**Hand-over note: omni wheel with its motor in the hub**

The customer builds drive wheels for guided vehicles, service robots and hospital carts, and sells them through dealers. They want a 10-inch wheel that drives forwards and coasts freely sideways, in two roller patterns. They will sell 3,000 of each a year, always ordered as one of each.

- **Slim pattern:** tread at most 65 mm wide, for narrow housings.
- **Ward pattern:** up to 75 mm wide, with at most 15 changes from roller to roller in a turn.
- **Both:** the hub may bob by no more than 0.2 mm as the wheel rolls. It must be quiet enough for a ward at night.
- **Dealers:** they must be able to fit or replace either tread without opening the motor.
- **Load:** 100 kg on each wheel, on whichever roller is lowest.
- **Drive, each wheel:** 24 V, 180 W, 10 N m rated, 13 N m peak, top speed 220 rpm. The vehicle's driver gives 15 A, or 20 A for short peaks, and needs 4,096 encoder lines a turn.
- **Mounting:** from one side only. The vehicle's clamp block takes a 16 mm shaft that stands 54 mm out of the wheel's back, with a flat 40 mm long and 14.5 mm across. Leads can't pass beside the block.
- **Size and mass:** at most 90 mm thick without the shaft, and 10 kg for one of each pattern together.
- **Surroundings:** -20 to +50 °C, on floors that are mopped.

This is a premium product. Buyers pay for a wheel that lasts, so cost comes after load and smooth running, but it still counts.

The customer's trade is precision machining and motor assembly. Their mills have three axes, and everything is put together by hand on simple presses and fixtures.

---

## What the floor and the battery ask

100 kg is 981 N. It can stand on the very end of a roller, so I size every spindle for that and take the force square to it. At the rim, 10 N m is 10 / 0.127 = 79 N, and 13 N m is 102 N. 180 W covers 10 N m up to 172 rpm and 7.8 N m at 220 rpm, which is 2.9 m/s.

## Keeping the hub level

| Choice | Option | At the brief's limits | Result |
|---|---|---|---|
| Rollers | Two staggered rows, 32 mm rollers | Fits 65 mm, but contact hops 32 mm sideways: 981 N × 16 mm = 16 N m of tilt, each way in turn | No |
| | One row of twelve equal 58 mm rollers | They touch when 38 mm long; the 28 mm gaps drop the hub 0.8 mm | No |
| | One row, large and small in turn | Small ends nest in hollow large ones; widest gap 9 mm | Yes |
| Drive | 10:1 gear, 1 N m motor | Rotor only about 32 mm across and lighter, but with tooth noise and wear | No |
| | Direct | 100 mm stator, 40 mm long | Yes |
| Slim spindles | Separate 15 mm studs in a 5.4 mm blade | Edge pressure 6 × 31.6 N m / (15 × 5.4²) = 430 MPa, every turn | No |
| | One piece with the blade | No joint | Yes |

Every tread outline is an arc of the 254 mm circle. The slim wheel has twelve pairs, and its largest roller is 58 mm across. Its widest gap drops the hub 9² / (8 × 127) = 0.08 mm. The ward wheel has six pairs, so twelve changes a turn. Its gaps are about 5 mm, or 0.02 mm of drop. Its large roller is 65 mm across, which is the slim limit with nothing to spare, so it makes a poor slim one.

## Slim ring: twelve brackets

Each bracket carries a large roller on one side and a small one on the other. Their far ends can't be supported, because a neighbour nests there.

- **Small spindle:** 15 mm at the root, 981 N × 20 mm / 331 mm³ = 59 MPa. It steps down to 12 mm, since the roller is slimmer at its tip. The tip bearing, a 6901, sees 981 × 16.5 / 12 = 1,350 N against a static rating of about 1,460 N.
- **Large spindle:** 15 mm, 981 N × 24.7 mm / 331 mm³ = 73 MPa at the root. Its shoulder runs into the blade through a cove and an oval ramp. One double-row 3002 carries the roller, with up to 981 N × 18.2 mm = 17.9 N m of tilt; its rating for that is still to be worked out, before release.

The feet butt into an arch between two rings, which twelve M3 screws draw together.

## Ward ring: six forks

Here the longer rollers are held at both ends. A large roller runs on two 6003 bearings, 25 mm apart. They sit on stubs of two neighbouring forks, which a 10 mm axle joins. An end load puts 981 × 42.5 / 25 = 1,670 N on one bearing, rated at about 3,250 N static. A small roller has two 608 bearings at its ends, with up to 1,020 N on one, rated at about 1,370 N. The forks are clamped between two star plates, each fork by two M4 bolts and two pins.

## One motor for both rings

The stator has 27 slots and stands inside 30 magnets, with a 0.5 mm gap. Rated torque asks for a shear of 10 / (2π × 0.05² × 0.04) = 16 kPa in the gap. I estimate 0.68 N m per ampere of phase amplitude, so 10 N m takes 14.7 A and 13 N m just under 20 A.

At 220 rpm the back-EMF is 0.68 / 1.5 × 23 = 10.4 V a phase. A 24 V bridge gives 24 / √3 = 13.9 V, which isn't generous: at 7.8 N m the hot winding takes 11.5 × 0.142 × 1.39 = 2.3 V of the rest, and its inductance has yet to be reckoned. On a battery sagging to 20 V the top speed falls.

Copper loss is 3 × 10.4² × 0.142 = 46 W cold, for an estimated rise of 80 K.

The wheel's plane lies between a 6001 outboard and a 6003 inboard, 58.5 mm apart, which carry 560 and 420 N. The 6003 locates the wheel both ways; a wave washer preloads the 6001. The axle is worst at the clamp's edge: 981 N × 59.5 mm / 333 mm³ = 175 MPa, in 42CrMo4.

Either roller ring slides over the motor's 119 mm barrel from behind. Eight M3 screws hold its drum; peak torque puts 13 / 0.0564 / 8 = 29 N on each.

## Leads, sensing and water

The stator stands still, so five leads of 2.4 mm run through an 8 mm bore in the axle and need no slip ring. They leave it through three sleeved windows. A 16-pole ring magnet passes an MA730 angle sensor, which can give up to 1,024 lines a pole pair and is set to 512: 8 × 512 = 4,096. Its index comes eight times a turn. Three Hall latches give commutation at the start, and a thermistor lets the driver cut back from 120 °C.

A lip seal, silicone in the cover joint and a rubber boot in the axle's end keep mop water out. The roller bearings are sealed.

## Pieces and how they are made

| Piece | Material | Process and what it asks |
|---|---|---|
| Rotor cup, cover, stator carrier | A380 | Die cast with draft; fits turned |
| Rear ring, both star plates | A380 | Die cast; inner face and bore turned |
| Front ring | 6061-T6 | Turned from tube |
| Back iron | S235 | Turned, knurled, cast into the cup |
| Laminations | M400-50A | Stamped, welded into a pack, epoxy coated |
| End insulators | PET | Die cut, so flat |
| Axle | 42CrMo4 | Turned, milled, ground |
| Brackets, 36,000 a year | 7075-T6 | Forged flat with both spindles; fits milled |
| Forks | 42CrMo4 | Forged; stubs and ears milled |
| Ward roller axles | 23MnB4 | Headed, hardened, ground |
| Roller cores | PA6-GF30 | Moulded; bearing seats bored |
| Treads | TPU | Moulded over the cores, hooked round their ends |
| Face discs, centre star | 5052-H32 | Laser cut |
| Cable boot | EPDM | Moulded |
| Hall and encoder boards | FR4 | Etched, parts soldered on |

Bearings, magnets, seal, circlips, key, pins, screws and connectors are bought.

## Assembly and service

1. Press the pack on the carrier, wind and varnish it, key in the axle and fit the boards.
2. Lower the stator into the magnets on a jack screw through the cup's centre hole. By hand alone it would snap across.
3. Close the cover, then try the motor.
4. Build each roller ring as two halves and close them together. In the slim ring a single last bracket can't enter past the nested ends.
5. Slide the ring on and fit its eight screws.

A dealer takes the wheel off its clamp and changes a whole ring. Single rollers are a workshop job, because their neighbours trap them.

## Check against the brief

| Target | Verdict |
|---|---|
| 10-inch wheel | Met: 254 mm |
| Tread 65 / 75 mm | Met: 58 / 65 mm |
| Ward wheel, 15 changes a turn | Met: 12 |
| Bob 0.2 mm | 0.08 / 0.02 mm by geometry; under load to be tested, since tread thickness varies |
| Tread changed with motor closed | Met: eight screws |
| 100 kg | Missed on paper by the slim wheel, where one cove of the bracket is over its allowed stress; all else to be tested |
| 180 W, 10 N m, 13 N m within 15 / 20 A | To be tested; rated torque missed above about +9 °C, since at 120 °C, where the driver cuts back, hot copper makes the rise 80 × 1.39 = 111 K. At +50 °C even the cold loss gives 50 + 80 = 130 °C, where the driver shuts off |
| 220 rpm on 24 V | To be tested |
| 4,096 lines | On paper, 8 × 512; the angle sensor's signal at the ring magnet's edge is to be tested |
| Shaft and leads | Missed for the first 2.5 mm behind the wheel, where the shaft is as much as 17 mm across: before release, step it down inside the cover, or ask the customer whether the block stays clear. The rest met: 54 mm long, leads inside |
| 90 mm thick | Met: 79.5 mm |
| 10 kg the pair | Missed: about 11.35 kg estimated |
| Mopping, -20 °C, noise, free coasting sideways, life | To be tested; bearing life also to be calculated |
| Cost | Not costed; due before release, at 3,000 pairs a year |

The weakest place is the cove of the slim bracket's large spindle. With the full load always at a roller's tip, I estimate a stress amplitude of 160 MPa there against 150 allowed, so it leads the endurance run. The 6901 has little static margin, and the small slim tread is only 1.1 mm thick under a groove. Before release, the 6901's load must be reckoned with bumps, and a stronger bearing found if they exceed its rating; the groove must become shallower if the tread tears in that run. The excess mass is the price of driving without gears and of steel forks.

Next come three things, none of them in the model that follows yet:

1. Thicken the slim bracket's blade and shoulder at that cove until the amplitude lies safely below 150 MPa, though a thicker blade widens the gap between rollers. This holds up release, since a broken spindle drops the load.
2. Before release, put more copper into a longer stator, for which the 90 mm leave room, and lead its heat out better, until 10 N m at +50 °C keeps the winding below the driver's 120 °C. Reckon with hot copper, which today would lose 46 × 1.39 = 64 W at that temperature.
3. Ask the customer, once both changes are weighed: will about 11.35 kg the pair do, plus what the thicker brackets and the longer stator add? Release waits for the answer.

design.py (build123d, millimetres) builds the pieces and their assembly, and ends with product, the parts list, where each made piece names the folder of its shop programs. Its other words: bodies: what moves as one, the first standing still; joins: how the copies of a body hold; joints: a tree, each at 0 in the pose drawn; rolls: how it runs on the floor; cables: drawn only; order: each copy with the way it comes from, and how far; show: about six seconds of the product at work; stands: false if it is held, hung or bolted down; mounted: what a wall, door or bench holds; along: threaded on before the wire is fixed; part_of: the larger machine; carries: the load of its use; yearly: how many are made in a year; spec: the ratings, loads, sizes and flows of such a product; drives: what moves each axis. Part 1 of 2:

FILE: design.py
"""Two 10-inch omni wheels on one 24 V, 180 W direct-drive hub motor.

Wheel A has twelve brackets, each with a large and a small roller on its own spindles.
Wheel B has six forks between two star plates, with six large and six small barrel rollers.
Motor and ring pieces are drawn about the wheel's axis, z, with z = 0 in the middle of the tread
and +z toward the closed face. Roller pieces are drawn about their own axes.
"""

from math import cos, radians, sin, sqrt, tan

from build123d import *


WHEEL_R = 127
LEAD = 0.4  # lead-in chamfer of bores and shaft ends
STOCK = 0.5  # left on castings for machining
FORGE_STOCK, BRACKET_DRAFT, FORK_DRAFT = 1, 1.5, 3.5

# Seat between motor and roller ring, the same on both wheels: the ring slides over the barrel, and its drum is screwed to the motor's back
SEAT_R, SEAT_Z, SEAT_PLAY, FLANGE_GAP = 59.5, 15, 0.05, 0.3
BARREL_R, FLANGE_Z = SEAT_R - SEAT_PLAY / 2, SEAT_Z + FLANGE_GAP
RIM_Z, COVER_T, DRUM_R, DRUM_HOLE_R, DRUM_FLANGE_T = -28.5, 4, 62.4, 51, 4
COVER_BACK = RIM_Z - COVER_T
DRUM_FLOOR, DRUM_END = -COVER_BACK, DRUM_FLANGE_T - COVER_BACK
COVER_SCREWS, COVER_SCREW_R, COVER_TAP, COVER_DRILL, SCREW_HOLE, HEAD_HOLE = 8, 56.4, 7, 8.5, 3.2, 5.9
HUB_SCREW_ANGLE = 180 / COVER_SCREWS  # a hub screw stands between every two cover screws

# Rotor cup and its face
FLANGE_R, FLANGE_FOOT_R, FLANGE_TOP, CUP_PARTING = 66, 64.6, 17.7, 17.2
CONE_R, FACE_R, FACE_Z, DISC_T = 61, 53.5, 33.4, 0.61
PETALS, PETAL_R, PETAL_CORNER = 5, 50.6, 4.5
WEDGE_AT, WEDGE_NOSE, WEDGE_ANGLE = 19.2, 4.7, 17
STAR_R, STAR_ARM, STAR_ARM_W = 7.8, 17.2, 3.1
DISC_A_R, DISC_B_R, DISC_PLAY = 53.2, 51.6, 0.15
CUP_FLOOR, CUP_BOSS_R, CUP_RIB_H, RIB_W, JACK_D, SPIGOT_R = 30.6, 17, 2.2, 2.4, 11, 53.4

# Magnetic circuit: 27 slots, 30 poles
SLOTS, POLES, SHEETS, SHEET_T = 27, 30, 80, 0.5
STACK_Z0 = -17
STACK_Z1 = STACK_Z0 + SHEETS * SHEET_T
STATOR_R, AIR_GAP, MAGNET_T, MAGNET_L, MAGNET_ARC = 50, 0.5, 2.5, 41, 11.3
IRON_RI = STATOR_R + AIR_GAP + MAGNET_T
IRON_RO, IRON_Z0, IRON_Z1 = 56, STACK_Z0 - 1.5, STACK_Z1 + 0.5
YOKE_R, SLOT_FOOT, SLOT_TOP, TIP_R, TOOTH_W = 30, 33, 47.8, 49, 4.3
SLOT_MOUTH, HALL_MOUTH, HALL_SLOTS, THERMISTOR_SLOT = 2, 4.3, (-3, 0, 3), -1
TAB_W, TAB_H, TAB_PLAY, STACK_PRESS, SEAMS, SEAM_D = 4, 1, 0.05, 0.06, 3, 2
INSULATOR_T, INSULATOR_RI, INSULATOR_RO, LINER, COIL_GAP = 1, 31.4, 48, 0.15, 0.2  # the liner is the pack's epoxy coat
TERMINAL_R, TERMINAL_Z, TERMINAL_ANGLES = 28, STACK_Z0 - 3.4, (78, 90, 102)

# Sealed ball bearings: bore, outside, width, inner ring's outside; the 3002 has two rows in angular contact
BEARINGS = {"608": (8, 22, 7, 12.5), "3002": (15, 32, 13, 20.4), "6001": (12, 28, 8, 17.1), "6003": (17, 35, 10, 22.8), "6901": (12, 24, 6, 15.8), "6902": (15, 28, 7, 19.2)}
HOUSING_PRESS, JOURNAL_PLAY = 0.025, 0.02  # main bearings, C3, in N7 seats that are still tight at 80 C; all inner rings slide on
OUTBOARD_SEAT, INBOARD_SEAT = ((BEARINGS[size][1] - HOUSING_PRESS) / 2 for size in ("6001", "6003"))
# DIN 471 circlips by shaft: groove, ring's width
CLIPS, CLIP_T, CLIP_GROOVE_W = {12: (11.5, 1.7), 15: (14.3, 2.2), 17: (16.2, 2.3)}, 1, 1.1
# DIN 472 circlips by bore: groove, ring's width, thickness, groove's width
BORE_CLIPS = {32: (33.7, 3.2, 1.2, 1.3), 35: (37, 3.4, 1.5, 1.6)}

# Axle: the inboard bearing locates the wheel both ways, between a shoulder and a circlip on each ring
OUTBOARD_Z, INBOARD_Z, WAVE_H = 21, -28.5, 1  # the bearings' inner faces
AXLE_TIP, SPRING_Z, INBOARD_BACK = OUTBOARD_Z + BEARINGS["6001"][2], OUTBOARD_Z - WAVE_H, INBOARD_Z - BEARINGS["6003"][2]
HUB_D, HUB_Z0, HUB_Z1, HUB_PRESS, COLLAR_D = 17, -3, 10, 0.025, 21
COVER_END = -45.5
MOUNT_D, MOUNT_L, FLAT_ACROSS, FLAT_L = 16, 54, 14.5, 40  # the vehicle's clamp block grips here
AXLE_END = COVER_END - MOUNT_L
CABLE_BORE, BOOT_D, BOOT_DEPTH, BOOT_L = 8, 10, 8, 10
BOOT_SQUEEZE, BEAD_D, BEAD_Z, BEAD_W, LEAD_D, LEAD_CIRCLE_R = 0.4, 11, 3.5, 2, 2.4, 2.6
WINDOW_Z0, WINDOW_Z1, PHASE_WINDOW, SIGNAL_WINDOW, WINDOW_CORNER = -25.3, -14.3, 9.2, 7.2, 2.5
WINDOW_Z, WINDOW_L, SLEEVE_T, SLEEVE_FROM = (WINDOW_Z0 + WINDOW_Z1) / 2, WINDOW_Z1 - WINDOW_Z0, 0.6, 4.8
KEY_W, KEY_L, KEY_DEPTH, KEYWAY_R, KEY_PRESS = 5, 12, 3, 10.8, 0.03  # DIN 6885 A, P9 in the axle
KEY_Z = (HUB_Z0 + HUB_Z1) / 2

# Cover
COVER_R, COVER_FLOOR, COVER_WALL, DISH_R, SPIGOT_H, SPIGOT_PLAY = 59.2, -32.5, 2.5, 50.6, 3, 0.1
SEAL_D, SEAL_W, SHOULDER_D = 30, 5, 27
SEAL_Z, COVER_TOP = COVER_END + SEAL_W, RIM_Z + SPIGOT_H
RING_MAGNET, RING_MAGNET_GAP, RING_MAGNET_PLAY = (42, 48, 4), 0.7, 0.2  # the play stays dry, so that the warm boss grows freely in the brittle ring

# Stator carrier and boards
WEB_Z0, WEB_Z1, CARRIER_RI, CARRIER_FLANGE_R, CARRIER_HUB_R = 5, 8, 27, 31.3, 13.6
CARRIER_END, CARRIER_TOP = STACK_Z0 - 1.5, STACK_Z1 + 3.5
VENT_R, VENT_D, POST_R, POST_D, POST_ANGLE, POST_TAP, POST_DRILL = 20, 8, 26.8, 5.2, 30, 6, 7.5
BOARD_T, BOARD_TOP, BOARD_HOLE = 0.8, -24, 2.7
BOARD_Z = BOARD_TOP - BOARD_T
RING_MAGNET_Z, RING_MAGNET_SEAT = BOARD_Z - RING_MAGNET_GAP - RING_MAGNET[2], (RING_MAGNET[0] - RING_MAGNET_PLAY) / 2
HALL_R, HALL_PITCH, HALL_HOLE, SENSOR_R, SENSOR_ANGLE = 48.9, 1.27, 0.75, 25, 55
THERMISTOR_R, THERMISTOR_HOLE, THERMISTOR_ANGLE = 48.6, 0.7, THERMISTOR_SLOT * 360 / SLOTS
SOCKET_X, SOCKET_H, PLUG_X = 23.5, 4.25, 21  # JST GH, 1.25 pitch

# Rollers: each outline is an arc of the wheel's circle about an axis this far from the wheel's centre
A_PAIRS, A_LARGE_AXIS, A_SMALL_AXIS = 12, 98, 108.5
A_START, A_LARGE_END, A_SMALL_END = 3.7, 33, 26.5  # from the middle of the bracket's blade
A_LARGE_GROOVES, A_SMALL_GROOVES, A_GROOVE = (12.5, 23), (9.5, 18.6), (2.8, 1.2)  # places; width and depth
B_PAIRS, B_LARGE_AXIS, B_SMALL_AXIS = 6, 94.5, 107.5
B_LARGE_END, B_SMALL_END = 31, 32
B_LARGE_GROOVES, B_SMALL_GROOVES, B_GROOVE = (-19.5, -6.5, 6.5, 19.5), (-17, -5.6, 5.6, 17), (4.6, 2)
# Bearings and their places along the rollers, and the cores' outsides as (radius, z)
A_LARGE_BEARING, A_SMALL_BEARING, B_LARGE_BEARING, B_SMALL_BEARING = "3002", "6901", "6003", "608"
A_ROOT_BEARING = "6902"  # in the small A roller, next to the blade
A_LARGE_SEATS, A_SMALL_SEATS, B_LARGE_SEATS, B_SMALL_SEATS = (7.5,), (5.5, 18), (-17.5, 7.5), (-32, 25)
A_CORE_START, A_CROWN_Z, A_LARGE_CORE_END, A_SMALL_CORE_END, B_LARGE_CORE_END, B_SMALL_CORE_END = 5, 8, 31, 24.6, 28, 30.6
A_LARGE_SKIN = [(24.2, A_CORE_START), (24.5, A_CROWN_Z), (22.1, A_LARGE_CORE_END)]
A_ROOT_SEAT_END = A_SMALL_SEATS[0] + BEARINGS[A_ROOT_BEARING][2]
A_SMALL_SKIN = [(15.1, A_START), (15.2, A_CORE_START), (15.8, A_CORE_START), (15.9, A_CROWN_Z), (15.7, A_ROOT_SEAT_END), (14.1, A_SMALL_SEATS[1]), (13.8, A_SMALL_CORE_END)]
B_LARGE_SKIN = [(26.6, -B_LARGE_CORE_END), (27.5, 0), (26.6, B_LARGE_CORE_END)]
B_SMALL_SKIN = [(12.2, -B_SMALL_END), (12.3, -B_SMALL_CORE_END), (13.1, -B_SMALL_CORE_END), (13.8, 0), (13.1, B_SMALL_CORE_END), (12.3, B_SMALL_CORE_END), (12.2, B_SMALL_END)]
A_MOUTH_R, A_CORE_MOUTH_R, B_MOUTH_R, B_CORE_MOUTH_R = 20.8, 19.7, 26.7, 24.6  # hollows for the neighbours' tips
# The treads' insides: each hooks over both ends of its crowned core
A_LARGE_LINING = [(22.9, A_START), (22.6, A_CORE_START), *A_LARGE_SKIN, (A_CORE_MOUTH_R, A_LARGE_CORE_END), (A_MOUTH_R, A_LARGE_END)]
A_SMALL_LINING = [*A_SMALL_SKIN, (12.6, A_SMALL_CORE_END), (12.9, A_SMALL_END)]
B_LARGE_LINING = [(B_MOUTH_R, -B_LARGE_END), (B_CORE_MOUTH_R, -B_LARGE_CORE_END), *B_LARGE_SKIN, (B_CORE_MOUTH_R, B_LARGE_CORE_END), (B_MOUTH_R, B_LARGE_END)]
A_CORE_RIBS, B_CORE_RIBS, CORE_RIB_W, CORE_PRESS, B_HUB_R, B_HUB_END = 16, 24, 2, 0.09, 20.2, 21.5

# Wheel A: brackets and rings
BLADE_T, BLADE_HALF, BLADE_TIP = 5.4, 17, 120.5
FLARE_AT, FLARE_ANGLE, FLARE_R = 83.9, 45, 18
FOOT_R, FOOT_HALF, FOOT_TOP_R, HEEL_ANGLE = 59.8, 12, 68, 10  # the feet butt into an arch, clear of the barrel
TOE_ANGLE = HEEL_ANGLE - 360 / A_PAIRS
FOOT_PIN_D, FOOT_PIN_L, FOOT_PIN_R = 3, 12, 64  # ties each heel to the next toe
SPINDLE_TAIL, SPINDLE_ROOT, LARGE_SHOULDER_D, SMALL_SHOULDER_D = 2.4, 0.38, 17, 17
# The small spindle has a thick root, which steps down clear of the far bearing; its shoulder runs into the blade in a forged cove
ROOT_D, ROOT_END, ROOT_COVE_R = BEARINGS[A_ROOT_BEARING][0], A_SMALL_SEATS[1] - 1, 2.5
# The large spindle's shoulder runs in a cove into a pad, and the pad in an oval ramp into the blade, longest toward the hub
PAD_Y, COVE_R, RAMP_L, RAMP_W, RAMP_SHIFT, RAMP_Y0, RAMP_Y1, RAMP_TOP_D = 4.3, 3.05, 39, 33, 2.5, 2.2, 6.5, 18
RING_R, RING_Z, RING_STEP, RING_PLAY = 71.5, 17.5, 0.4, 0.08
RING_SCREW_R, RING_SCREW_ANGLE = 68.5, -3

# Wheel B: forks and star plates
ARM_TIP, ARM_NECK, SCOOP_R, BOLT_R = (89, 11.3), (76.1, 6.7), 64.6, 79
BOLT_HOLE, BOLT_SINK, BOLT_HEAD_H = 4.5, 7.5, 4
PIN_D, PIN_L, PIN_R, PIN_DEPTH, PIN_HOLE, PIN_HOLE_DEPTH = 4, 10, 67, 6.5, 4.03, 4.5
FORK_HALF, STEM_END, EAR_R, EAR_Y0, EAR_Y1, NOSE_D, NOSE_Y = 9, 61.5, 6.5, 32.9, 36.4, 12, B_SMALL_END + 0.15
EAR_HOLE, SMALL_HEAD_D, SMALL_PRESS = BEARINGS[B_SMALL_BEARING][0], 10, 0.03
STUB_D, STUB_L, STUB_STOCK = BEARINGS[B_LARGE_BEARING][0] - JOURNAL_PLAY, 0.1 - B_LARGE_SEATS[0], 1.2
SOCKET_D, SOCKET_DEPTH, LARGE_LAND, LARGE_PRESS = 10, 11.2, 3, 0.02

# Where the wheels stand: x, y, and the angle of the first bracket or fork
WHEEL_A, WHEEL_B = (-178, 77, 4.1), (0, 0, 1.7)


def polar(r, angle):
    return r * cos(radians(angle)), r * sin(radians(angle))


def tread_radius(axis, z):
    return sqrt(WHEEL_R**2 - z**2) - axis


def mirrored(points):
    """A closed outline from its half with the second coordinate positive."""
    return points + [(a, -b) for a, b in reversed(points) if b]


def outline(points, plane=Plane.XZ):
    """A face through corners (a, b), or (a, b, radius) where a corner is rounded."""
    with BuildSketch(plane) as face:
        Polygon(*[p[:2] for p in points], align=None)
        for a, b, radius in (p for p in points if len(p) == 3):
            fillet(face.vertices().sort_by_distance((a, b, 0))[0], radius)
    return face.sketch


def turned(points):
    """The solid that a half section (radius, z) sweeps about z."""
    with BuildPart() as solid:
        revolve(outline(points), Axis.Z)
    return solid.part


def ring(r0, r1, z0, z1):
    return turned([(r0, z0), (r1, z0), (r1, z1), (r0, z1)])


def drilled(d, depth, tap=None, tap_depth=0):
    """A blind hole from z = 0 down, with the drill's point, and its thread at the major diameter."""
    thread = [(tap / 2, 0), (tap / 2, -tap_depth), (d / 2, -tap_depth)] if tap else [(d / 2, 0)]
    return turned([(0, 0), *thread, (d / 2, -depth), (0, -depth - 0.3 * d)])


def ribs(count, r0, r1, root_z, tip_z, width, draft=1.5, start=0):
    """Radial ribs that taper from their roots."""
    tip = width / 2 - abs(tip_z - root_z) * tan(radians(draft))
    with BuildPart() as rib:
        extrude(outline([(-width / 2, root_z), (width / 2, root_z), (tip, tip_z), (-tip, tip_z)], Plane.YZ.offset(r0)), r1 - r0, dir=(1, 0, 0))
    return [Rot(0, 0, start + k * 360 / count) * rib.part for k in range(count)]


def sector(r0, r1, a0, a1):
    with BuildSketch() as face:
        with BuildLine():
            CenterArc((0, 0), r0, a0, a1 - a0)
            CenterArc((0, 0), r1, a0, a1 - a0)
            Line(polar(r0, a0), polar(r1, a0))
            Line(polar(r0, a1), polar(r1, a1))
        make_face()
    return face.sketch


# ---------------------------------------------------------------- rotor


def flower(grow=0.0):
    """The five petals, joined in the middle."""
    nose = WEDGE_NOSE - grow
    touch = (WEDGE_AT - nose * sin(radians(WEDGE_ANGLE)), nose * cos(radians(WEDGE_ANGLE)))
    far = (touch[0] + PETAL_R * cos(radians(WEDGE_ANGLE)), touch[1] + PETAL_R * sin(radians(WEDGE_ANGLE)))
    with BuildSketch() as wedge:
        with BuildLine():
            ThreePointArc(touch, (WEDGE_AT - nose, 0), (touch[0], -touch[1]))
            Polyline(touch, far, (far[0], -far[1]), (touch[0], -touch[1]))
        make_face()
    with BuildSketch() as face:
        Circle(PETAL_R + grow)
        with PolarLocations(0, PETALS, 180 / PETALS):
            add(wedge.sketch, mode=Mode.SUBTRACT)
        fillet([v for v in face.vertices() if Vector(v).length > PETAL_R - 1 and abs(v.Y) > 1], PETAL_CORNER + grow)
    return face.sketch


def star(grow=0.0):
    with BuildSketch() as face:
        Circle(STAR_R + grow)
        with PolarLocations(STAR_ARM / 2, PETALS):
            SlotOverall(STAR_ARM + 2 * grow, STAR_ARM_W + 2 * grow)
    return face.sketch


def cup_casting():
    seat_r, pocket = BEARINGS["6001"][1] / 2 - STOCK, AXLE_TIP - STOCK
    rim, boss_z = RIM_Z - STOCK, OUTBOARD_Z - STOCK
    with BuildPart() as cup:
        add(turned([
            (0, FACE_Z), (FACE_R + 0.6, FACE_Z, 1), (58.4, 25, 60), (CONE_R, FLANGE_TOP, 1), (FLANGE_R - 0.5, FLANGE_TOP), (FLANGE_R, CUP_PARTING),
            (FLANGE_FOOT_R, FLANGE_Z), (FLANGE_FOOT_R - 0.3, FLANGE_Z - STOCK), (BARREL_R + 0.85, FLANGE_Z - STOCK, 0.8), (BARREL_R + 0.3, rim),
            (IRON_RI + 0.2, rim), (IRON_RI, IRON_Z0), (IRON_RO, IRON_Z0), (IRON_RO, IRON_Z1), (IRON_RI - 0.8, IRON_Z1), (51, CUP_FLOOR, 2),
            (CUP_BOSS_R + 0.6, CUP_FLOOR, 1.5), (CUP_BOSS_R, boss_z), (seat_r + 0.2, boss_z), (seat_r - 0.3, pocket), (11.5, pocket), (11, CUP_FLOOR), (0, CUP_FLOOR)]))
        add(ribs(PETALS, CUP_BOSS_R - 1, 52.5, CUP_FLOOR + 0.5, CUP_FLOOR - CUP_RIB_H, RIB_W, 4))
        with BuildSketch(Plane.XY.offset(FACE_Z)):
            add(flower())
            add(star(DISC_PLAY), mode=Mode.SUBTRACT)
        extrude(amount=DISC_T)
    return cup.part


def make_rotor_cup():
    seat_r, pocket, rim = OUTBOARD_SEAT, AXLE_TIP, RIM_Z
    with BuildPart() as cup:
        add(cup_casting())
        # Rim, barrel and flange seat, spigot bore and bearing seat are turned in one chucking
        add(turned([(SPIGOT_R, IRON_Z0), (SPIGOT_R, rim + LEAD), (SPIGOT_R + LEAD, rim), (BARREL_R - LEAD, rim), (BARREL_R, rim + LEAD), (BARREL_R, FLANGE_Z),
                    (FLANGE_R, FLANGE_Z), (FLANGE_R, rim - 1), (50, rim - 1), (50, IRON_Z0)]), mode=Mode.SUBTRACT)
        add(turned([(0, OUTBOARD_Z - STOCK), (seat_r + LEAD, OUTBOARD_Z - STOCK), (seat_r, OUTBOARD_Z - STOCK + LEAD), (seat_r, pocket), (0, pocket)]), mode=Mode.SUBTRACT)
        add(ring(0, JACK_D / 2, pocket, FACE_Z + 0.1), mode=Mode.SUBTRACT)  # a jack screw lowers the stator into the magnets through here
        with Locations((0, 0, rim)), PolarLocations(COVER_SCREW_R, 2 * COVER_SCREWS):
            add(drilled(2.5, COVER_DRILL, 3, COVER_TAP), rotation=(180, 0, 0), mode=Mode.SUBTRACT)
    return cup.part


def make_back_iron():
    return ring(IRON_RI, IRON_RO, IRON_Z0, IRON_Z1)


def make_magnet():
    with BuildPart() as magnet:
        extrude(sector(IRON_RI - MAGNET_T, IRON_RI, -MAGNET_ARC / 2, MAGNET_ARC / 2), -MAGNET_L, dir=(0, 0, 1))
    return magnet.part


def face_disc(radius):
    with BuildPart() as disc:
        with BuildSketch():
            Circle(radius)
            add(flower(DISC_PLAY), mode=Mode.SUBTRACT)
        extrude(amount=DISC_T)
    return disc.part


def make_face_disc_a():
    return face_disc(DISC_A_R)


def make_face_disc_b():
    return face_disc(DISC_B_R)


def make_centre_star():
    """Closes the jacking hole."""
    with BuildPart() as lid:
        extrude(star(), DISC_T)
    return lid.part


def cover_casting():
    seat_r, seat_z, seal_r, seal_z = BEARINGS["6003"][1] / 2 - STOCK, INBOARD_BACK + STOCK, SEAL_D / 2 - STOCK, SEAL_Z - STOCK
    boss_r, step_z, back = RING_MAGNET_SEAT + STOCK, RING_MAGNET_Z + STOCK, COVER_FLOOR - COVER_WALL
    face, band, hole_r = RIM_Z + STOCK, COVER_BACK - STOCK, SHOULDER_D / 2 - STOCK
    with BuildPart() as cover:
        add(turned([
            (seal_r + 0.2, COVER_END), (18, COVER_END, 1), (20.5, SEAL_Z, 2), (21, back, 1.5), (DISH_R - 2.8, back, 2), (DISH_R - 0.8, band, 1), (COVER_R - 0.2, band), (COVER_R, face),
            (SPIGOT_R + STOCK + 0.1, face), (SPIGOT_R + STOCK, COVER_TOP), (51.2, COVER_TOP), (50.5, -29, 2), (46.5, COVER_FLOOR, 2),
            (22.8, COVER_FLOOR, 1), (22.5, step_z), (boss_r, step_z), (boss_r - 0.15, COVER_TOP), (seat_r + 0.25, COVER_TOP), (seat_r - 0.35, seat_z),
            (hole_r + 0.2, seat_z), (hole_r - 0.1, seal_z), (seal_r - 0.2, seal_z)]))
        add(ribs(PETALS, 22, 51, COVER_FLOOR - 0.5, -30, RIB_W, 4))
    return cover.part


def make_cover():
    seat_r, seal_r, hole_r, spigot_r = INBOARD_SEAT, SEAL_D / 2, SHOULDER_D / 2, SPIGOT_R - SPIGOT_PLAY / 2
    groove, _, _, groove_w = BORE_CLIPS[BEARINGS["6003"][1]]
    with BuildPart() as cover:
        add(cover_casting())
        add(turned([(COVER_R + 1, RIM_Z), (spigot_r, RIM_Z), (spigot_r, COVER_TOP - LEAD), (spigot_r - LEAD, COVER_TOP), (COVER_R + 1, COVER_TOP)]), mode=Mode.SUBTRACT)
        add(ring(DISH_R, COVER_R + 1, COVER_END, COVER_BACK), mode=Mode.SUBTRACT)  # the roller ring's drum bears here
        add(turned([(0, COVER_TOP), (seat_r + LEAD, COVER_TOP), (seat_r, COVER_TOP - LEAD), (seat_r, INBOARD_BACK), (hole_r, INBOARD_BACK), (hole_r, SEAL_Z),
                    (seal_r, SEAL_Z), (seal_r, COVER_END + LEAD), (seal_r + LEAD, COVER_END), (0, COVER_END)]), mode=Mode.SUBTRACT)
        add(ring(0, groove / 2, INBOARD_Z, INBOARD_Z + groove_w), mode=Mode.SUBTRACT)
        add(ring(RING_MAGNET_SEAT, RING_MAGNET[1] / 2, RING_MAGNET_Z, COVER_TOP), mode=Mode.SUBTRACT)
        with Locations((0, 0, RIM_Z)), PolarLocations(COVER_SCREW_R, 2 * COVER_SCREWS):
            Hole(SCREW_HOLE / 2, COVER_T + 1)
    return cover.part


# ---------------------------------------------------------------- stator

OUTBOARD_D, INBOARD_D = (BEARINGS[size][0] - JOURNAL_PLAY for size in ("6001", "6003"))
AXLE_PROFILE = [  # (diameter, z) from the outboard tip to the mounting end
    (OUTBOARD_D - 2 * LEAD, AXLE_TIP), (OUTBOARD_D, AXLE_TIP - LEAD), (OUTBOARD_D, SPRING_Z), (HUB_D - 0.6, SPRING_Z), (HUB_D, SPRING_Z - 0.3), (HUB_D, HUB_Z0),
    (COLLAR_D - 2 * LEAD, HUB_Z0), (COLLAR_D, HUB_Z0 - LEAD), (COLLAR_D, INBOARD_Z + LEAD), (COLLAR_D - 2 * LEAD, INBOARD_Z), (INBOARD_D, INBOARD_Z),
    (INBOARD_D, COVER_END - 1), (MOUNT_D, COVER_END - 2.5), (MOUNT_D, AXLE_END + 0.8), (MOUNT_D - 1.6, AXLE_END)]


def make_axle():
    with BuildPart() as axle:
        add(turned([(0, AXLE_TIP), *[(d / 2, z) for d, z in AXLE_PROFILE], (0, AXLE_END)]))
        for z in (HUB_Z1, INBOARD_BACK - CLIP_GROOVE_W):
            add(ring(CLIPS[HUB_D][0] / 2, HUB_D, z, z + CLIP_GROOVE_W), mode=Mode.SUBTRACT)
        with Locations((0, 0, AXLE_END)):
            add(drilled(CABLE_BORE, WINDOW_Z - AXLE_END), rotation=(180, 0, 0), mode=Mode.SUBTRACT)
        add(ring(0, BOOT_D / 2, AXLE_END, AXLE_END + BOOT_DEPTH), mode=Mode.SUBTRACT)
        add(ring(0, BEAD_D / 2, AXLE_END + BEAD_Z, AXLE_END + BEAD_Z + BEAD_W), mode=Mode.SUBTRACT)
        # Windows: the sensor cables leave to both sides, the phase leads upward
        with BuildSketch(Plane.YZ), Locations((0, WINDOW_Z)):
            RectangleRounded(SIGNAL_WINDOW, WINDOW_L, WINDOW_CORNER)
        extrude(amount=COLLAR_D, both=True, mode=Mode.SUBTRACT)
        with BuildSketch(Plane.XZ), Locations((0, WINDOW_Z)):
            RectangleRounded(PHASE_WINDOW, WINDOW_L, WINDOW_CORNER)
        extrude(amount=-COLLAR_D, mode=Mode.SUBTRACT)
        with BuildSketch(Plane.XZ.offset(KEY_DEPTH - HUB_D / 2)), Locations((0, KEY_Z)):
            SlotOverall(KEY_L + 0.1, KEY_W - KEY_PRESS, rotation=90)
        extrude(amount=-KEY_W, mode=Mode.SUBTRACT)
        with Locations((0, FLAT_ACROSS - MOUNT_D / 2, AXLE_END)):
            Box(MOUNT_D, MOUNT_D, FLAT_L, align=(Align.CENTER, Align.MIN, Align.MIN), mode=Mode.SUBTRACT)
    return axle.part


POST_ANGLES = (-POST_ANGLE, POST_ANGLE, 180 - POST_ANGLE, 180 + POST_ANGLE)
GROOVE_FLOOR = YOKE_R - TAB_H - 0.1


def carrier_casting():
    bore, hub0, hub1, flange = HUB_D / 2 - STOCK, HUB_Z0 - STOCK, HUB_Z1 + STOCK, STACK_Z1 - STOCK
    with BuildPart() as carrier:
        add(turned([
            (bore + 0.2, hub0), (CARRIER_HUB_R, hub0), (CARRIER_HUB_R + 0.5, WEB_Z0, 1), (CARRIER_RI - 0.8, WEB_Z0, 1), (CARRIER_RI, CARRIER_END), (YOKE_R + 0.3, CARRIER_END),
            (YOKE_R + 0.85, flange), (CARRIER_FLANGE_R, flange), (CARRIER_FLANGE_R - 0.2, CARRIER_TOP), (CARRIER_RI + 0.4, CARRIER_TOP), (CARRIER_RI - 0.4, WEB_Z1, 1),
            (CARRIER_HUB_R + 0.5, WEB_Z1), (CARRIER_HUB_R - 0.5, hub1), (bore - 0.4, hub1)]))
        with Locations(*[(*polar(POST_R, a), BOARD_TOP) for a in POST_ANGLES]):
            Cone(POST_D / 2, POST_D / 2 + 0.5, WEB_Z0 + 1 - BOARD_TOP, align=(Align.CENTER, Align.CENTER, Align.MIN))
        with Locations((0, 0, (WEB_Z0 + WEB_Z1) / 2)), PolarLocations(VENT_R, 6):
            Cone(VENT_D / 2 + 0.2, VENT_D / 2 - 0.2, WEB_Z1 - WEB_Z0, mode=Mode.SUBTRACT)
    return carrier.part


def make_stator_carrier():
    bore = (HUB_D - HUB_PRESS) / 2
    with BuildPart() as carrier:
        add(carrier_casting())
        add(turned([(YOKE_R - LEAD, CARRIER_END), (YOKE_R, CARRIER_END + LEAD), (YOKE_R, STACK_Z1), (YOKE_R + 3, STACK_Z1), (YOKE_R + 3, CARRIER_END)]), mode=Mode.SUBTRACT)
        with Locations((0, -GROOVE_FLOOR, CARRIER_END)):  # groove for the pack's tab
            Box(TAB_W + TAB_PLAY, TAB_W, CARRIER_TOP - CARRIER_END, align=(Align.CENTER, Align.MAX, Align.MIN), mode=Mode.SUBTRACT)
        add(turned([(0, HUB_Z0 - 1), (CARRIER_HUB_R + 1, HUB_Z0 - 1), (CARRIER_HUB_R + 1, HUB_Z0), (bore + LEAD, HUB_Z0), (bore, HUB_Z0 + LEAD), (bore, HUB_Z1),
                    (CARRIER_HUB_R + 1, HUB_Z1), (CARRIER_HUB_R + 1, HUB_Z1 + 1), (0, HUB_Z1 + 1)]), mode=Mode.SUBTRACT)
        with Locations((0, 0, HUB_Z0)):
            Box(KEY_W, KEYWAY_R, HUB_Z1 - HUB_Z0, align=(Align.CENTER, Align.MIN, Align.MIN), mode=Mode.SUBTRACT)
        with Locations(*[(*polar(POST_R, a), BOARD_TOP) for a in POST_ANGLES]):
            add(drilled(2.05, POST_DRILL, 2.5, POST_TAP), rotation=(180, 0, 0), mode=Mode.SUBTRACT)
    return carrier.part


def slot_side(along, tooth=TOOTH_W):
    """A point on the flank of the slot that lies on +x, so far out along its tooth."""
    half = radians(180 / SLOTS)
    return along * cos(half) + tooth / 2 * sin(half), along * sin(half) - tooth / 2 * cos(half)


def slot_corners(index):
    mouth = (HALL_MOUTH if index in [k % SLOTS for k in HALL_SLOTS] else SLOT_MOUTH) / 2
    return mirrored([slot_side(SLOT_FOOT), slot_side(SLOT_TOP), (TIP_R, mouth), (STATOR_R + 0.6, mouth)])


SEAM_PLACES = [polar(YOKE_R - 0.2, 180 / SLOTS + k * 360 / SEAMS) for k in range(SEAMS)]


def make_lamination():
    """The sheets are laser-welded into a pack along the notches in the bore."""
    with BuildPart() as sheet:
        with BuildSketch():
            Circle(STATOR_R)
            Circle(YOKE_R - STACK_PRESS / 2, mode=Mode.SUBTRACT)
            with Locations((0, -YOKE_R)):
                Rectangle(TAB_W, 2 * TAB_H)
            with Locations(*SEAM_PLACES):
                Circle(SEAM_D / 2, mode=Mode.SUBTRACT)
            add([Rot(0, 0, k * 360 / SLOTS) * outline(slot_corners(k), Plane.XY) for k in range(SLOTS)], mode=Mode.SUBTRACT)
        extrude(amount=SHEET_T)
    return sheet.part


def make_end_insulator():
    tooth = TOOTH_W + 2 * LINER
    with BuildPart() as plate:
        with BuildSketch():
            Circle(INSULATOR_RO)
            Circle(INSULATOR_RI, mode=Mode.SUBTRACT)
            with PolarLocations(0, SLOTS):
                Polygon(*mirrored([slot_side(SLOT_FOOT + LINER, tooth), slot_side(STATOR_R, tooth)]), align=None, mode=Mode.SUBTRACT)
        extrude(amount=INSULATOR_T)
    return plate.part


def make_winding():
    """27 coils of 12 turns in star, with their crossovers and three sleeved joints. Single wires"""
    middle, height, foot, top = (STACK_Z0 + STACK_Z1) / 2, STACK_Z1 - STACK_Z0 + 2 * INSULATOR_T, SLOT_FOOT + 0.2, SLOT_TOP - 0.3
    with BuildPart() as coil:
        for along, end_turn in ((foot, 2.4), (top, 3.3)):
            with BuildSketch(Plane.YZ.offset(along)), Locations((0, middle)):
                RectangleRounded(2 * along * tan(radians(180 / SLOTS)) - COIL_GAP, height + 2 * end_turn, end_turn + 0.6)
        loft(ruled=True)
        with Locations((0, 0, middle)):
            Box(2 * STATOR_R, TOOTH_W + 2 * LINER, height, mode=Mode.SUBTRACT)
    under = STACK_Z0 - INSULATOR_T
    with BuildPart() as winding:
        add(turned([(YOKE_R + 0.8, under, 0.8), (foot + 0.7, under), (foot + 0.7, under - 3.2, 0.8), (YOKE_R + 0.8, under - 3.2, 0.8)]))
        with PolarLocations(0, SLOTS, 180 / SLOTS):
            add(coil.part)
        with Locations(*[Rot(0, 0, a) * Pos(TERMINAL_R + 2, 0, TERMINAL_Z) for a in TERMINAL_ANGLES]):
            Cylinder(1.6, 4, rotation=(0, 90, 0))
    return winding.part


HALL_ANGLES = [k * 360 / SLOTS for k in HALL_SLOTS]


BOOT_HOLES = [polar(LEAD_CIRCLE_R, 18 + 72 * k) for k in range(5)]


def make_cable_boot():
    """Squeezed in the axle's end, it seals and grips each lead; its bead sits in a groove."""
    r, bead = (BOOT_D + BOOT_SQUEEZE) / 2, BEAD_D / 2
    with BuildPart() as boot:
        add(turned([(0, BOOT_DEPTH - 1), (r - 0.5, BOOT_DEPTH - 1), (r, BEAD_Z + BEAD_W), (bead, BEAD_Z + 0.8), (bead, BEAD_Z + 0.3), (r, BEAD_Z), (r, 0),
                    (6.6, 0), (6.5, -2), (5, -BOOT_L), (0, -BOOT_L)]))
        with Locations(*BOOT_HOLES):
            Hole(LEAD_D / 2)
    return boot.part


def make_hall_board():
    with BuildPart() as board:
        with BuildSketch() as face:
            add([sector(40, 50.3, -48, 48), sector(22, 42, -40, 40)])
            fillet(face.vertices(), 1)
            with Locations(polar(POST_R, -POST_ANGLE), polar(POST_R, POST_ANGLE)):
                Circle(BOARD_HOLE / 2, mode=Mode.SUBTRACT)
            with Locations(*[Rot(0, 0, a) * Pos(HALL_R, k * HALL_PITCH) for a in HALL_ANGLES for k in (-1, 0, 1)]):
                Circle(HALL_HOLE / 2, mode=Mode.SUBTRACT)
            with Locations(*[Rot(0, 0, THERMISTOR_ANGLE) * Pos(THERMISTOR_R, k * HALL_PITCH) for k in (-1, 1)]):
                Circle(THERMISTOR_HOLE / 2, mode=Mode.SUBTRACT)
        extrude(amount=BOARD_T)
    return board.part


def make_encoder_board():
    with BuildPart() as board:
        with BuildSketch() as face:
            add(sector(17, 42, -40, 72))
            fillet(face.vertices(), 1.5)
            with Locations(polar(POST_R, -POST_ANGLE), polar(POST_R, POST_ANGLE)):
                Circle(BOARD_HOLE / 2, mode=Mode.SUBTRACT)
        extrude(amount=BOARD_T)
    return board.part


# ---------------------------------------------------------------- rollers


def tread(axis, z0, z1, grooves, groove, lining, edges):
    """A tread from z0 to z1 over its core, with grooves and rounded edges."""
    width, depth = groove
    crown = lambda z, down=0: (tread_radius(axis, z) - down, z)
    ends = [z0, *[z + side * width / 2 for z in grooves for side in (-1, 1)], z1]
    with BuildPart() as rubber:
        with BuildSketch(Plane.XZ) as section:
            with BuildLine():
                for a, b in zip(ends[::2], ends[1::2]):
                    ThreePointArc(crown(a), crown((a + b) / 2), crown(b))
                for a, b in zip(ends[1::2], ends[2::2]):
                    Polyline(crown(a), crown(a + 0.3 * depth, depth), crown(b - 0.3 * depth, depth), crown(b))
                Polyline(crown(z0), *lining, crown(z1))
            make_face()
            for z, radius in zip((z0, z1), edges):
                fillet(section.vertices().sort_by_distance((*crown(z), 0))[0], radius)
        revolve(axis=Axis.Z)
    return rubber.part


def core_seat(bearing):
    """Radius and width of a bearing's seat in a core."""
    return (BEARINGS[bearing][1] - CORE_PRESS) / 2, BEARINGS[bearing][2]


def make_a_large_tread():
    return tread(A_LARGE_AXIS, A_START, A_LARGE_END, A_LARGE_GROOVES, A_GROOVE, A_LARGE_LINING, (0.8, 0.8))


def make_a_small_tread():
    return tread(A_SMALL_AXIS, A_START, A_SMALL_END, A_SMALL_GROOVES, A_GROOVE, A_SMALL_LINING, (0.8, 1.2))


def make_b_large_tread():
    return tread(B_LARGE_AXIS, -B_LARGE_END, B_LARGE_END, B_LARGE_GROOVES, B_GROOVE, B_LARGE_LINING, (1, 1))


def make_b_small_tread():
    return tread(B_SMALL_AXIS, -B_SMALL_END, B_SMALL_END, B_SMALL_GROOVES, B_GROOVE, B_SMALL_SKIN, (1.4, 1.4))


# A core's bore is two outlines, each from a bearing's shoulder (A) or the middle (B) out to one end


def both_ways(half):
    return [(r, -z) for r, z in half], half


def a_large_bore():
    r, width = core_seat(A_LARGE_BEARING)
    shoulder = A_LARGE_SEATS[0] + width
    return [(r, shoulder), (r, A_CORE_START + LEAD), (r + LEAD, A_CORE_START)], [(r - 1.7, shoulder), (r - 1.6, shoulder + 1), (A_CORE_MOUTH_R, A_LARGE_CORE_END)]


def a_small_bore():
    root_r, (r, width), far = core_seat(A_ROOT_BEARING)[0], core_seat(A_SMALL_BEARING), A_SMALL_SEATS[1]
    return ([(r - 1.1, far), (root_r - 1.3, A_ROOT_SEAT_END), (root_r, A_ROOT_SEAT_END), (root_r, A_START + LEAD), (root_r + LEAD, A_START)],
            [(r, far), (r, far + width), (r + LEAD, A_SMALL_CORE_END)])


def b_large_bore():
    (r, width), seat = core_seat(B_LARGE_BEARING), B_LARGE_SEATS[1]
    return both_ways([(r - 1.2, 0), (r - 1.05, seat), (r, seat), (r, seat + width), (r + LEAD, seat + width + LEAD), (r + LEAD + 0.2, B_HUB_END)])


def b_small_bore():
    r, seat = core_seat(B_SMALL_BEARING)[0], B_SMALL_SEATS[1]
    return both_ways([(9.5, 0), (9.9, seat), (r, seat), (r, B_SMALL_END - LEAD), (r + LEAD, B_SMALL_END)])


def make_a_large_core():
    """A hub and a rim, tied by ribs and by the cone that takes the next small roller's tip. Inside"""
    (near, far), seat = a_large_bore(), A_LARGE_SEATS[0]
    groove, _, _, groove_w = BORE_CLIPS[BEARINGS[A_LARGE_BEARING][1]]
    with BuildPart() as pockets:
        add(turned([(18.6, A_START), (22, A_START), (20.5, 26, 0.4), (19.4, 26, 0.4), (18.9, 22)]))
        add(ribs(A_CORE_RIBS, 15, 24, 27, A_START - 1, CORE_RIB_W + 0.3, 0.7), mode=Mode.SUBTRACT)
    with BuildPart() as core:
        add(turned([*A_LARGE_SKIN, *far[::-1], *near]))
        add(pockets.part, mode=Mode.SUBTRACT)
        add(ring(0, groove / 2, seat - groove_w, seat), mode=Mode.SUBTRACT)
    return core.part


def make_a_small_core():
    near, far = a_small_bore()
    return turned([*A_SMALL_SKIN, *far[::-1], *near])


def make_b_large_core():
    """A hub in a long rim, tied by a middle web and by ribs that run out to the rim's ends, which are hollow. Inside"""
    end = B_LARGE_CORE_END
    with BuildPart() as cells:
        add(turned([(B_HUB_R, end + 1), (24.1, end + 1), (23.8, 1.5, 0.8), (B_HUB_R + 0.3, 1.5, 0.8)]))
        add(ribs(B_CORE_RIBS, B_HUB_R - 1, 25.5, 0, end + 2, CORE_RIB_W + 0.4, 0.55), mode=Mode.SUBTRACT)
    with BuildPart() as core:
        add(turned([*B_LARGE_SKIN[1:], (23.6, end), (22.6, 24.1, 4), *b_large_bore()[1][::-1]]))
        add(cells.part, mode=Mode.SUBTRACT)
        mirror(about=Plane.XY)
    return core.part


def make_b_small_core():
    near, far = b_small_bore()
    return turned([*B_SMALL_SKIN, *far[::-1], *near[1:]])


# Axles as (diameter, from, to): each slides in on its pilots and is tight on one short land
LARGE_END, SMALL_END, SMALL_HEAD_H = SOCKET_DEPTH - 0.2, EAR_Y1 - 0.2, (SMALL_HEAD_D - EAR_HOLE) / 2
LARGE_AXLE = [(SOCKET_D - JOURNAL_PLAY, -LARGE_END, -LARGE_LAND), (SOCKET_D + LARGE_PRESS, -LARGE_LAND, LARGE_LAND), (SOCKET_D - JOURNAL_PLAY, LARGE_LAND, LARGE_END)]
SMALL_AXLE = [(EAR_HOLE - JOURNAL_PLAY, -SMALL_END, NOSE_Y + 0.2), (EAR_HOLE + SMALL_PRESS, NOSE_Y + 0.2, SMALL_END - SMALL_HEAD_H)]


def axle_section(steps, head=None):
    """Half section of an axle, with a lead-in at each end or a countersunk head at the last."""
    (r0, z0), *middle, (r1, z1) = [(d / 2, z) for d, *ends in steps for z in ends]
    last = [(r1, z1), (head / 2, z1 + head / 2 - r1), (0, z1 + head / 2 - r1)] if head else [(r1, z1 - LEAD), (r1 - LEAD, z1), (0, z1)]
    return [(0, z0), (r0 - LEAD, z0), (r0, z0 + LEAD), *middle, *last]


def make_b_large_axle():
    """Joins the stubs of two forks into one beam inside the roller."""
    return turned(axle_section(LARGE_AXLE))


def make_b_small_axle():
    """Runs through both ears of its fork."""
    return turned(axle_section(SMALL_AXLE, SMALL_HEAD_D))


# ---------------------------------------------------------------- drum at the back of both roller rings

DRUM = [(DRUM_R, DRUM_END, 1), (DRUM_HOLE_R, DRUM_END), (DRUM_HOLE_R + 0.4, DRUM_FLOOR - STOCK), (SEAT_R - 0.9, DRUM_FLOOR - STOCK, 0.8)]  # as cast


def machined_drum(casting, face):
    """Inner face, bore and floor are turned; the flange is drilled for the hub screws and clears the heads of the cover's."""
    with BuildPart() as drum:
        add(casting)
        add(turned([(0, 0), (WHEEL_R, 0), (WHEEL_R, face), (SEAT_R + 0.3, face), (SEAT_R, face + 0.3), (SEAT_R, DRUM_FLOOR), (0, DRUM_FLOOR)]), mode=Mode.SUBTRACT)
        for d, angle in ((SCREW_HOLE, HUB_SCREW_ANGLE), (HEAD_HOLE, 0)):
            with Locations((0, 0, DRUM_END)), PolarLocations(COVER_SCREW_R, COVER_SCREWS, angle):
                Hole(d / 2, DRUM_FLANGE_T + 1)
    return drum.part


# ---------------------------------------------------------------- roller ring of wheel A


def a_large_place():
    return Pos(A_LARGE_AXIS, 0, 0) * Rot(-90, 0, 0)


def a_small_place():
    return Pos(A_SMALL_AXIS, 0, 0) * Rot(90, 0, 0)


def spindle(bearing, seats, shoulder_d):
    """A spindle's diameter and its shoulder's, and where shoulder, circlip and end lie."""
    bore, _, width, _ = BEARINGS[bearing]
    return bore, shoulder_d, seats[0], seats[-1] + width, seats[-1] + width + SPINDLE_TAIL


LARGE_SPINDLE, SMALL_SPINDLE = spindle(A_LARGE_BEARING, A_LARGE_SEATS, LARGE_SHOULDER_D), spindle(A_SMALL_BEARING, A_SMALL_SEATS, SMALL_SHOULDER_D)
# Holes for the foot pins: z points out of the foot's end; the pin stops on the floor of the heel's
HEEL, TOE = (Rot(0, 0, angle) * Pos(FOOT_PIN_R, 0, 0) * Rot(turn, 0, 0) for angle, turn in ((HEEL_ANGLE, -90), (TOE_ANGLE, 90)))
FOOT_HOLES = [(HEEL, FOOT_PIN_L / 2), (TOE, FOOT_PIN_L / 2 + 0.5)]

def bracket_forging():
    half, seat, over = BLADE_T / 2, FOOT_R - FORGE_STOCK - 0.3, 0.9
    slope = tan(radians(TOE_ANGLE - over))
    toe_x = (FLARE_AT * tan(radians(FLARE_ANGLE)) + half) / (tan(radians(FLARE_ANGLE)) - slope)
    with BuildPart() as forging:
        with BuildSketch() as plan:
            with BuildLine():
                ThreePointArc(polar(seat, HEEL_ANGLE + over), (seat, 0), polar(seat, TOE_ANGLE - over))
                Polyline(polar(seat, TOE_ANGLE - over), (toe_x, toe_x * slope), (FLARE_AT, -half), (BLADE_TIP + 2, -half), (BLADE_TIP + 2, half),
                         (FOOT_TOP_R, half), polar(FOOT_TOP_R, HEEL_ANGLE + over), polar(seat, HEEL_ANGLE + over))
            make_face()
            fillet(plan.vertices().sort_by_distance((FLARE_AT, -half, 0))[0], FLARE_R)
            fillet(plan.vertices().sort_by_distance((FOOT_TOP_R, half, 0))[0], 1)
        extrude(amount=BLADE_HALF + 1, taper=BRACKET_DRAFT)
        # The small spindle, and its cove into the drafted blade
        r, collar, step, tip = SMALL_SPINDLE[0] / 2 + FORGE_STOCK, SMALL_SHOULDER_D / 2, ROOT_END + FORGE_STOCK, SMALL_SPINDLE[4] + FORGE_STOCK
        add(a_small_place() * turned([(0, 0), (collar, 0), (collar, step, 1), (r, step + collar - r, 1), (r, tip, 1), (0, tip + 0.6)]))
        split(bisect_by=Plane.XY)
        fillet(forging.edges().sort_by_distance((A_SMALL_AXIS, -half, collar))[0], ROOT_COVE_R)
        mirror(about=Plane.XY)
        with BuildSketch(Plane.XZ):
            SlotOverall(2 * BLADE_TIP, 2 * BLADE_HALF)
        extrude(amount=BARREL_R, both=True, mode=Mode.INTERSECT)
        with BuildSketch(Plane.XZ.offset(-RAMP_Y0)), Locations((A_LARGE_AXIS - RAMP_SHIFT, 0)):
            Ellipse(RAMP_L / 2, RAMP_W / 2)
        with BuildSketch(Plane.XZ.offset(-RAMP_Y1)), Locations((A_LARGE_AXIS, 0)):
            Circle(RAMP_TOP_D / 2)
        loft()
        d, shoulder_d, shoulder, _, end = LARGE_SPINDLE
        r, collar = d / 2 + FORGE_STOCK, shoulder_d / 2 + FORGE_STOCK
        add(a_large_place() * turned([(0, 0), (collar, 0), (collar, shoulder + 0.2), (r, shoulder + FORGE_STOCK + 0.2, 0.5), (r, end + FORGE_STOCK, 1), (0, end + FORGE_STOCK + 0.6)]))
    return forging.part


def make_bracket():
    with BuildPart() as bracket:
        add(bracket_forging())
        # Spindles with shoulder and circlip groove
        for place, (d, shoulder_d, shoulder, clip, end), floor in ((a_large_place(), LARGE_SPINDLE, PAD_Y), (a_small_place(), SMALL_SPINDLE, None)):
            r, groove, reach = (d - JOURNAL_PLAY) / 2, CLIPS[d][0] / 2, (RAMP_L / 2 if floor else shoulder_d / 2 + 1)
            root_r = r if floor else (ROOT_D - JOURNAL_PLAY) / 2
            root = [] if floor else [(r, ROOT_END, SPINDLE_ROOT), (root_r - 0.3, ROOT_END), (root_r, ROOT_END - 0.3)]
            step = [(shoulder_d / 2, shoulder), (shoulder_d / 2, floor, COVE_R), (reach, floor)] if floor else [(reach, shoulder)]
            add(place * turned([(0, end), (r - 0.3, end), (r, end - 0.3), (r, clip + CLIP_GROOVE_W), (groove, clip + CLIP_GROOVE_W), (groove, clip), (r, clip),
                                *root, (root_r, shoulder, SPINDLE_ROOT), *step, (reach, end + 2), (0, end + 2)]), mode=Mode.SUBTRACT)
        # The foot's underside and ends, and the rebates in which both rings are piloted
        extrude(sector(FOOT_R, 2 * WHEEL_R, TOE_ANGLE, HEEL_ANGLE + 90), BLADE_HALF + 1, both=True, mode=Mode.INTERSECT)
        extrude(sector(BARREL_R - 1, FOOT_TOP_R + 1, HEEL_ANGLE, HEEL_ANGLE + 5), BLADE_HALF + 1, both=True, mode=Mode.SUBTRACT)
        for side in (1, -1):
            add(ring(0, RING_R + RING_PLAY, side * FOOT_HALF, side * (BLADE_HALF + 1)), mode=Mode.SUBTRACT)
        with Locations(polar(RING_SCREW_R, RING_SCREW_ANGLE)):
            Hole(SCREW_HOLE / 2)
        add([place * drilled(FOOT_PIN_D, depth) for place, depth in FOOT_HOLES], mode=Mode.SUBTRACT)
    return bracket.part


RING_EDGE = [(RING_R - 0.7, FOOT_HALF), (RING_R, FOOT_HALF + 2)]  # leans in to clear the large rollers
RING_RIM, RECESS_R = RING_Z - RING_STEP, FLANGE_R + 0.2
FRONT_RING = [(SEAT_R + 0.3, FOOT_HALF), *RING_EDGE, (RING_R, RING_RIM - 0.3), (RING_R - 0.3, RING_RIM), (RING_SCREW_R, RING_RIM), (RING_SCREW_R, RING_Z),
              (RECESS_R, RING_Z), (RECESS_R, SEAT_Z), (SEAT_R + 0.5, SEAT_Z), (SEAT_R, SEAT_Z - 0.5), (SEAT_R, FOOT_HALF + 0.3)]


def make_front_ring():
    with BuildPart() as hoop:
        add(turned(FRONT_RING))
        with PolarLocations(RING_SCREW_R, A_PAIRS, RING_SCREW_ANGLE):
            Hole(1.5, 2 * RING_Z)
    return hoop.part


def rear_ring_casting():
    inner = FOOT_HALF - STOCK
    return turned([(SEAT_R - 0.25, inner), (RING_R + 0.55, inner), (RING_R + 0.3, RING_Z), (DRUM_R + 0.5, RING_Z, 1.5), *DRUM])


def make_rear_ring():
    with BuildPart() as hoop:
        add(machined_drum(rear_ring_casting(), FOOT_HALF))
        add(turned([*RING_EDGE, (RING_R, RING_Z), (RING_R + 1, RING_Z), (RING_R + 1, FOOT_HALF)]), mode=Mode.SUBTRACT)
        with PolarLocations(RING_SCREW_R, A_PAIRS, -RING_SCREW_ANGLE):
            Hole(SCREW_HOLE / 2, 2 * RING_Z)
    return hoop.part


# ---------------------------------------------------------------- roller ring of wheel B


def b_large_place(side=1):
    """The large roller beside the fork on +x; its own +z points to that fork."""
    return Rot(0, 0, side * 180 / B_PAIRS) * Pos(B_LARGE_AXIS, 0, 0) * Rot(side * 90, 0, 0)


def b_small_place():
    return Pos(B_SMALL_AXIS, 0, 0) * Rot(-90, 0, 0)


def fork_forging():
    """A stem between the star plates, and two legs, each with an ear for the small roller and a stub inside a large one. Mostly"""
    under = lambda y: (B_SMALL_AXIS - tread_radius(B_SMALL_AXIS, y) - 1.1, y)
    tip, high, stub_r = B_SMALL_AXIS + EAR_R + 2, FORK_HALF + FORGE_STOCK, STUB_D / 2 + STUB_STOCK
    leg = [(STEM_END, 6.2, 1.5), (72, 4.8, 4), (77.7, 8.1, 8), (80.4, 15), (83.5, 28.4), (97.3, EAR_Y1), (tip - 3.2, EAR_Y1), (tip, EAR_Y1 - 4.5)]
    with BuildPart() as gap:
        with BuildSketch() as plan:
            with BuildLine():
                Polyline(under(EAR_Y0), (WHEEL_R, EAR_Y0), (WHEEL_R, -EAR_Y0), under(-EAR_Y0))
                ThreePointArc(under(EAR_Y0), under(0), under(-EAR_Y0))
            make_face()
            fillet(plan.vertices().group_by(Axis.X)[0], 1)
        extrude(amount=high + 1, taper=-FORK_DRAFT)
        mirror(about=Plane.XY)
    with BuildPart() as forging:
        extrude(outline(leg + [(x, -y, *radius) for x, y, *radius in reversed(leg)], Plane.XY), high + 0.5, taper=FORK_DRAFT)
        mirror(about=Plane.XY)
        with BuildSketch(Plane.XZ):
            with BuildLine():
                ear = [(B_SMALL_AXIS + x, z) for x, z in (polar(EAR_R, 78), (EAR_R, 0), polar(EAR_R, -78))]
                bend = ear[0][0] - (high - ear[0][1]) * tan(radians(78))
                Polyline(ear[0], (bend, high), (0, high), (0, -high), (bend, -high), ear[2])
                ThreePointArc(*ear)
            make_face()
        extrude(amount=EAR_Y1 + 1, both=True, mode=Mode.INTERSECT)
        for side in (1, -1):
            add(b_large_place(side) * turned([(0, -FORGE_STOCK - 1.8), (stub_r, -FORGE_STOCK, 1.5), (stub_r, STUB_L + 2.4), (0, STUB_L + 3.4)]))
        add(gap.part, mode=Mode.SUBTRACT)
        for side in (1, -1):
            nose = NOSE_Y - FORGE_STOCK
            add(b_small_place() * turned([(0, side * (nose - 1)), (NOSE_D / 2, side * nose), (NOSE_D / 2, side * (EAR_Y0 + 1)), (0, side * (EAR_Y0 + 1))]))
    return forging.part


def make_fork():
    r, stub_r, reach, sink = SOCKET_D / 2, STUB_D / 2, STUB_D / 2 + 5, SMALL_END - SMALL_HEAD_H
    with BuildPart() as fork:
        add(fork_forging())
        Box(2 * WHEEL_R, WHEEL_R, 2 * FORK_HALF, mode=Mode.INTERSECT)
        add(b_small_place() * ring(0, EAR_R + 1, -NOSE_Y, NOSE_Y), mode=Mode.SUBTRACT)
        add(b_small_place() * turned([(0, -EAR_Y1), (EAR_HOLE / 2, -EAR_Y1), (EAR_HOLE / 2, sink), (EAR_HOLE / 2 + 2, sink + 2), (0, sink + 2)]), mode=Mode.SUBTRACT)
        for side in (1, -1):  # a stub carries one bearing, and meets the next fork's in the roller's middle
            add(b_large_place(side) * turned([(0, -3), (reach, -3), (reach, STUB_L), (stub_r, STUB_L, SPINDLE_ROOT), (stub_r, LEAD), (stub_r - LEAD, 0),
                                              (r + 0.3, 0), (r, 0.3), (r, SOCKET_DEPTH), (0, SOCKET_DEPTH)]), mode=Mode.SUBTRACT)
            add(Pos(PIN_R, 0) * ring(0, PIN_D / 2, side * (FORK_HALF - PIN_DEPTH), side * FORK_HALF), mode=Mode.SUBTRACT)
        with Locations((BOLT_R, 0)):
            Hole(2)
    return fork.part


def star_outline(z, tip, neck, scoop):
    """Six flared arms; the edges between them follow the large rollers."""
    pitch = 360 / B_PAIRS
    at = lambda point, k, side: Vector(point[0], side * point[1]).rotate(Axis.Z, k * pitch)
    with BuildSketch(Plane.XY.offset(z)) as face:
        with BuildLine():
            for k in range(B_PAIRS):
                Polyline(at(neck, k, -1), at(tip, k, -1), at(tip, k, 1), at(neck, k, 1))
                ThreePointArc(at(neck, k, 1), polar(scoop, (k + 0.5) * pitch), at(neck, k + 1, -1))
        make_face()
    return face.sketch


STAR_INNER, STAR_LEAD = FORK_HALF - STOCK, 1.2  # as cast


def star_arms(bore):
    """The cast star, round the half section of its bore."""
    floor = SEAT_Z - BOLT_HEAD_H
    with BuildPart() as plate:
        loft([star_outline(SEAT_Z, ARM_TIP, ARM_NECK, SCOOP_R),
              star_outline(STAR_INNER, (ARM_TIP[0] - 0.3, ARM_TIP[1] - 0.5), (ARM_NECK[0] - 2.8, ARM_NECK[1] - 1.7), SCOOP_R - 2.6)], ruled=True)
        add(turned([(0, STAR_INNER), *bore, (0, SEAT_Z)]), mode=Mode.SUBTRACT)
        with PolarLocations(BOLT_R, B_PAIRS):  # cored holes that sink the bolts' heads
            add(turned([(0, STAR_INNER), (BOLT_HOLE / 2 + 0.15, STAR_INNER), (BOLT_HOLE / 2, floor), (BOLT_SINK / 2 - 0.1, floor), (BOLT_SINK / 2 + 0.15, SEAT_Z), (0, SEAT_Z)]), mode=Mode.SUBTRACT)
    return plate.part


def star_plate_casting():
    return star_arms([(SEAT_R - 0.3, STAR_INNER), (SEAT_R - 0.7, SEAT_Z - STAR_LEAD), (SEAT_R + 0.5, SEAT_Z)])


def rear_star_casting():
    with BuildPart() as plate:
        add(star_arms([(SEAT_R + 1, STAR_INNER), (SEAT_R + 1, SEAT_Z)]))
        add(turned([(SEAT_R - 0.25, STAR_INNER), (SEAT_R + 1.5, STAR_INNER), (SCOOP_R - 0.4, SEAT_Z), (DRUM_R + 0.5, SEAT_Z, 1), *DRUM]))
    return plate.part
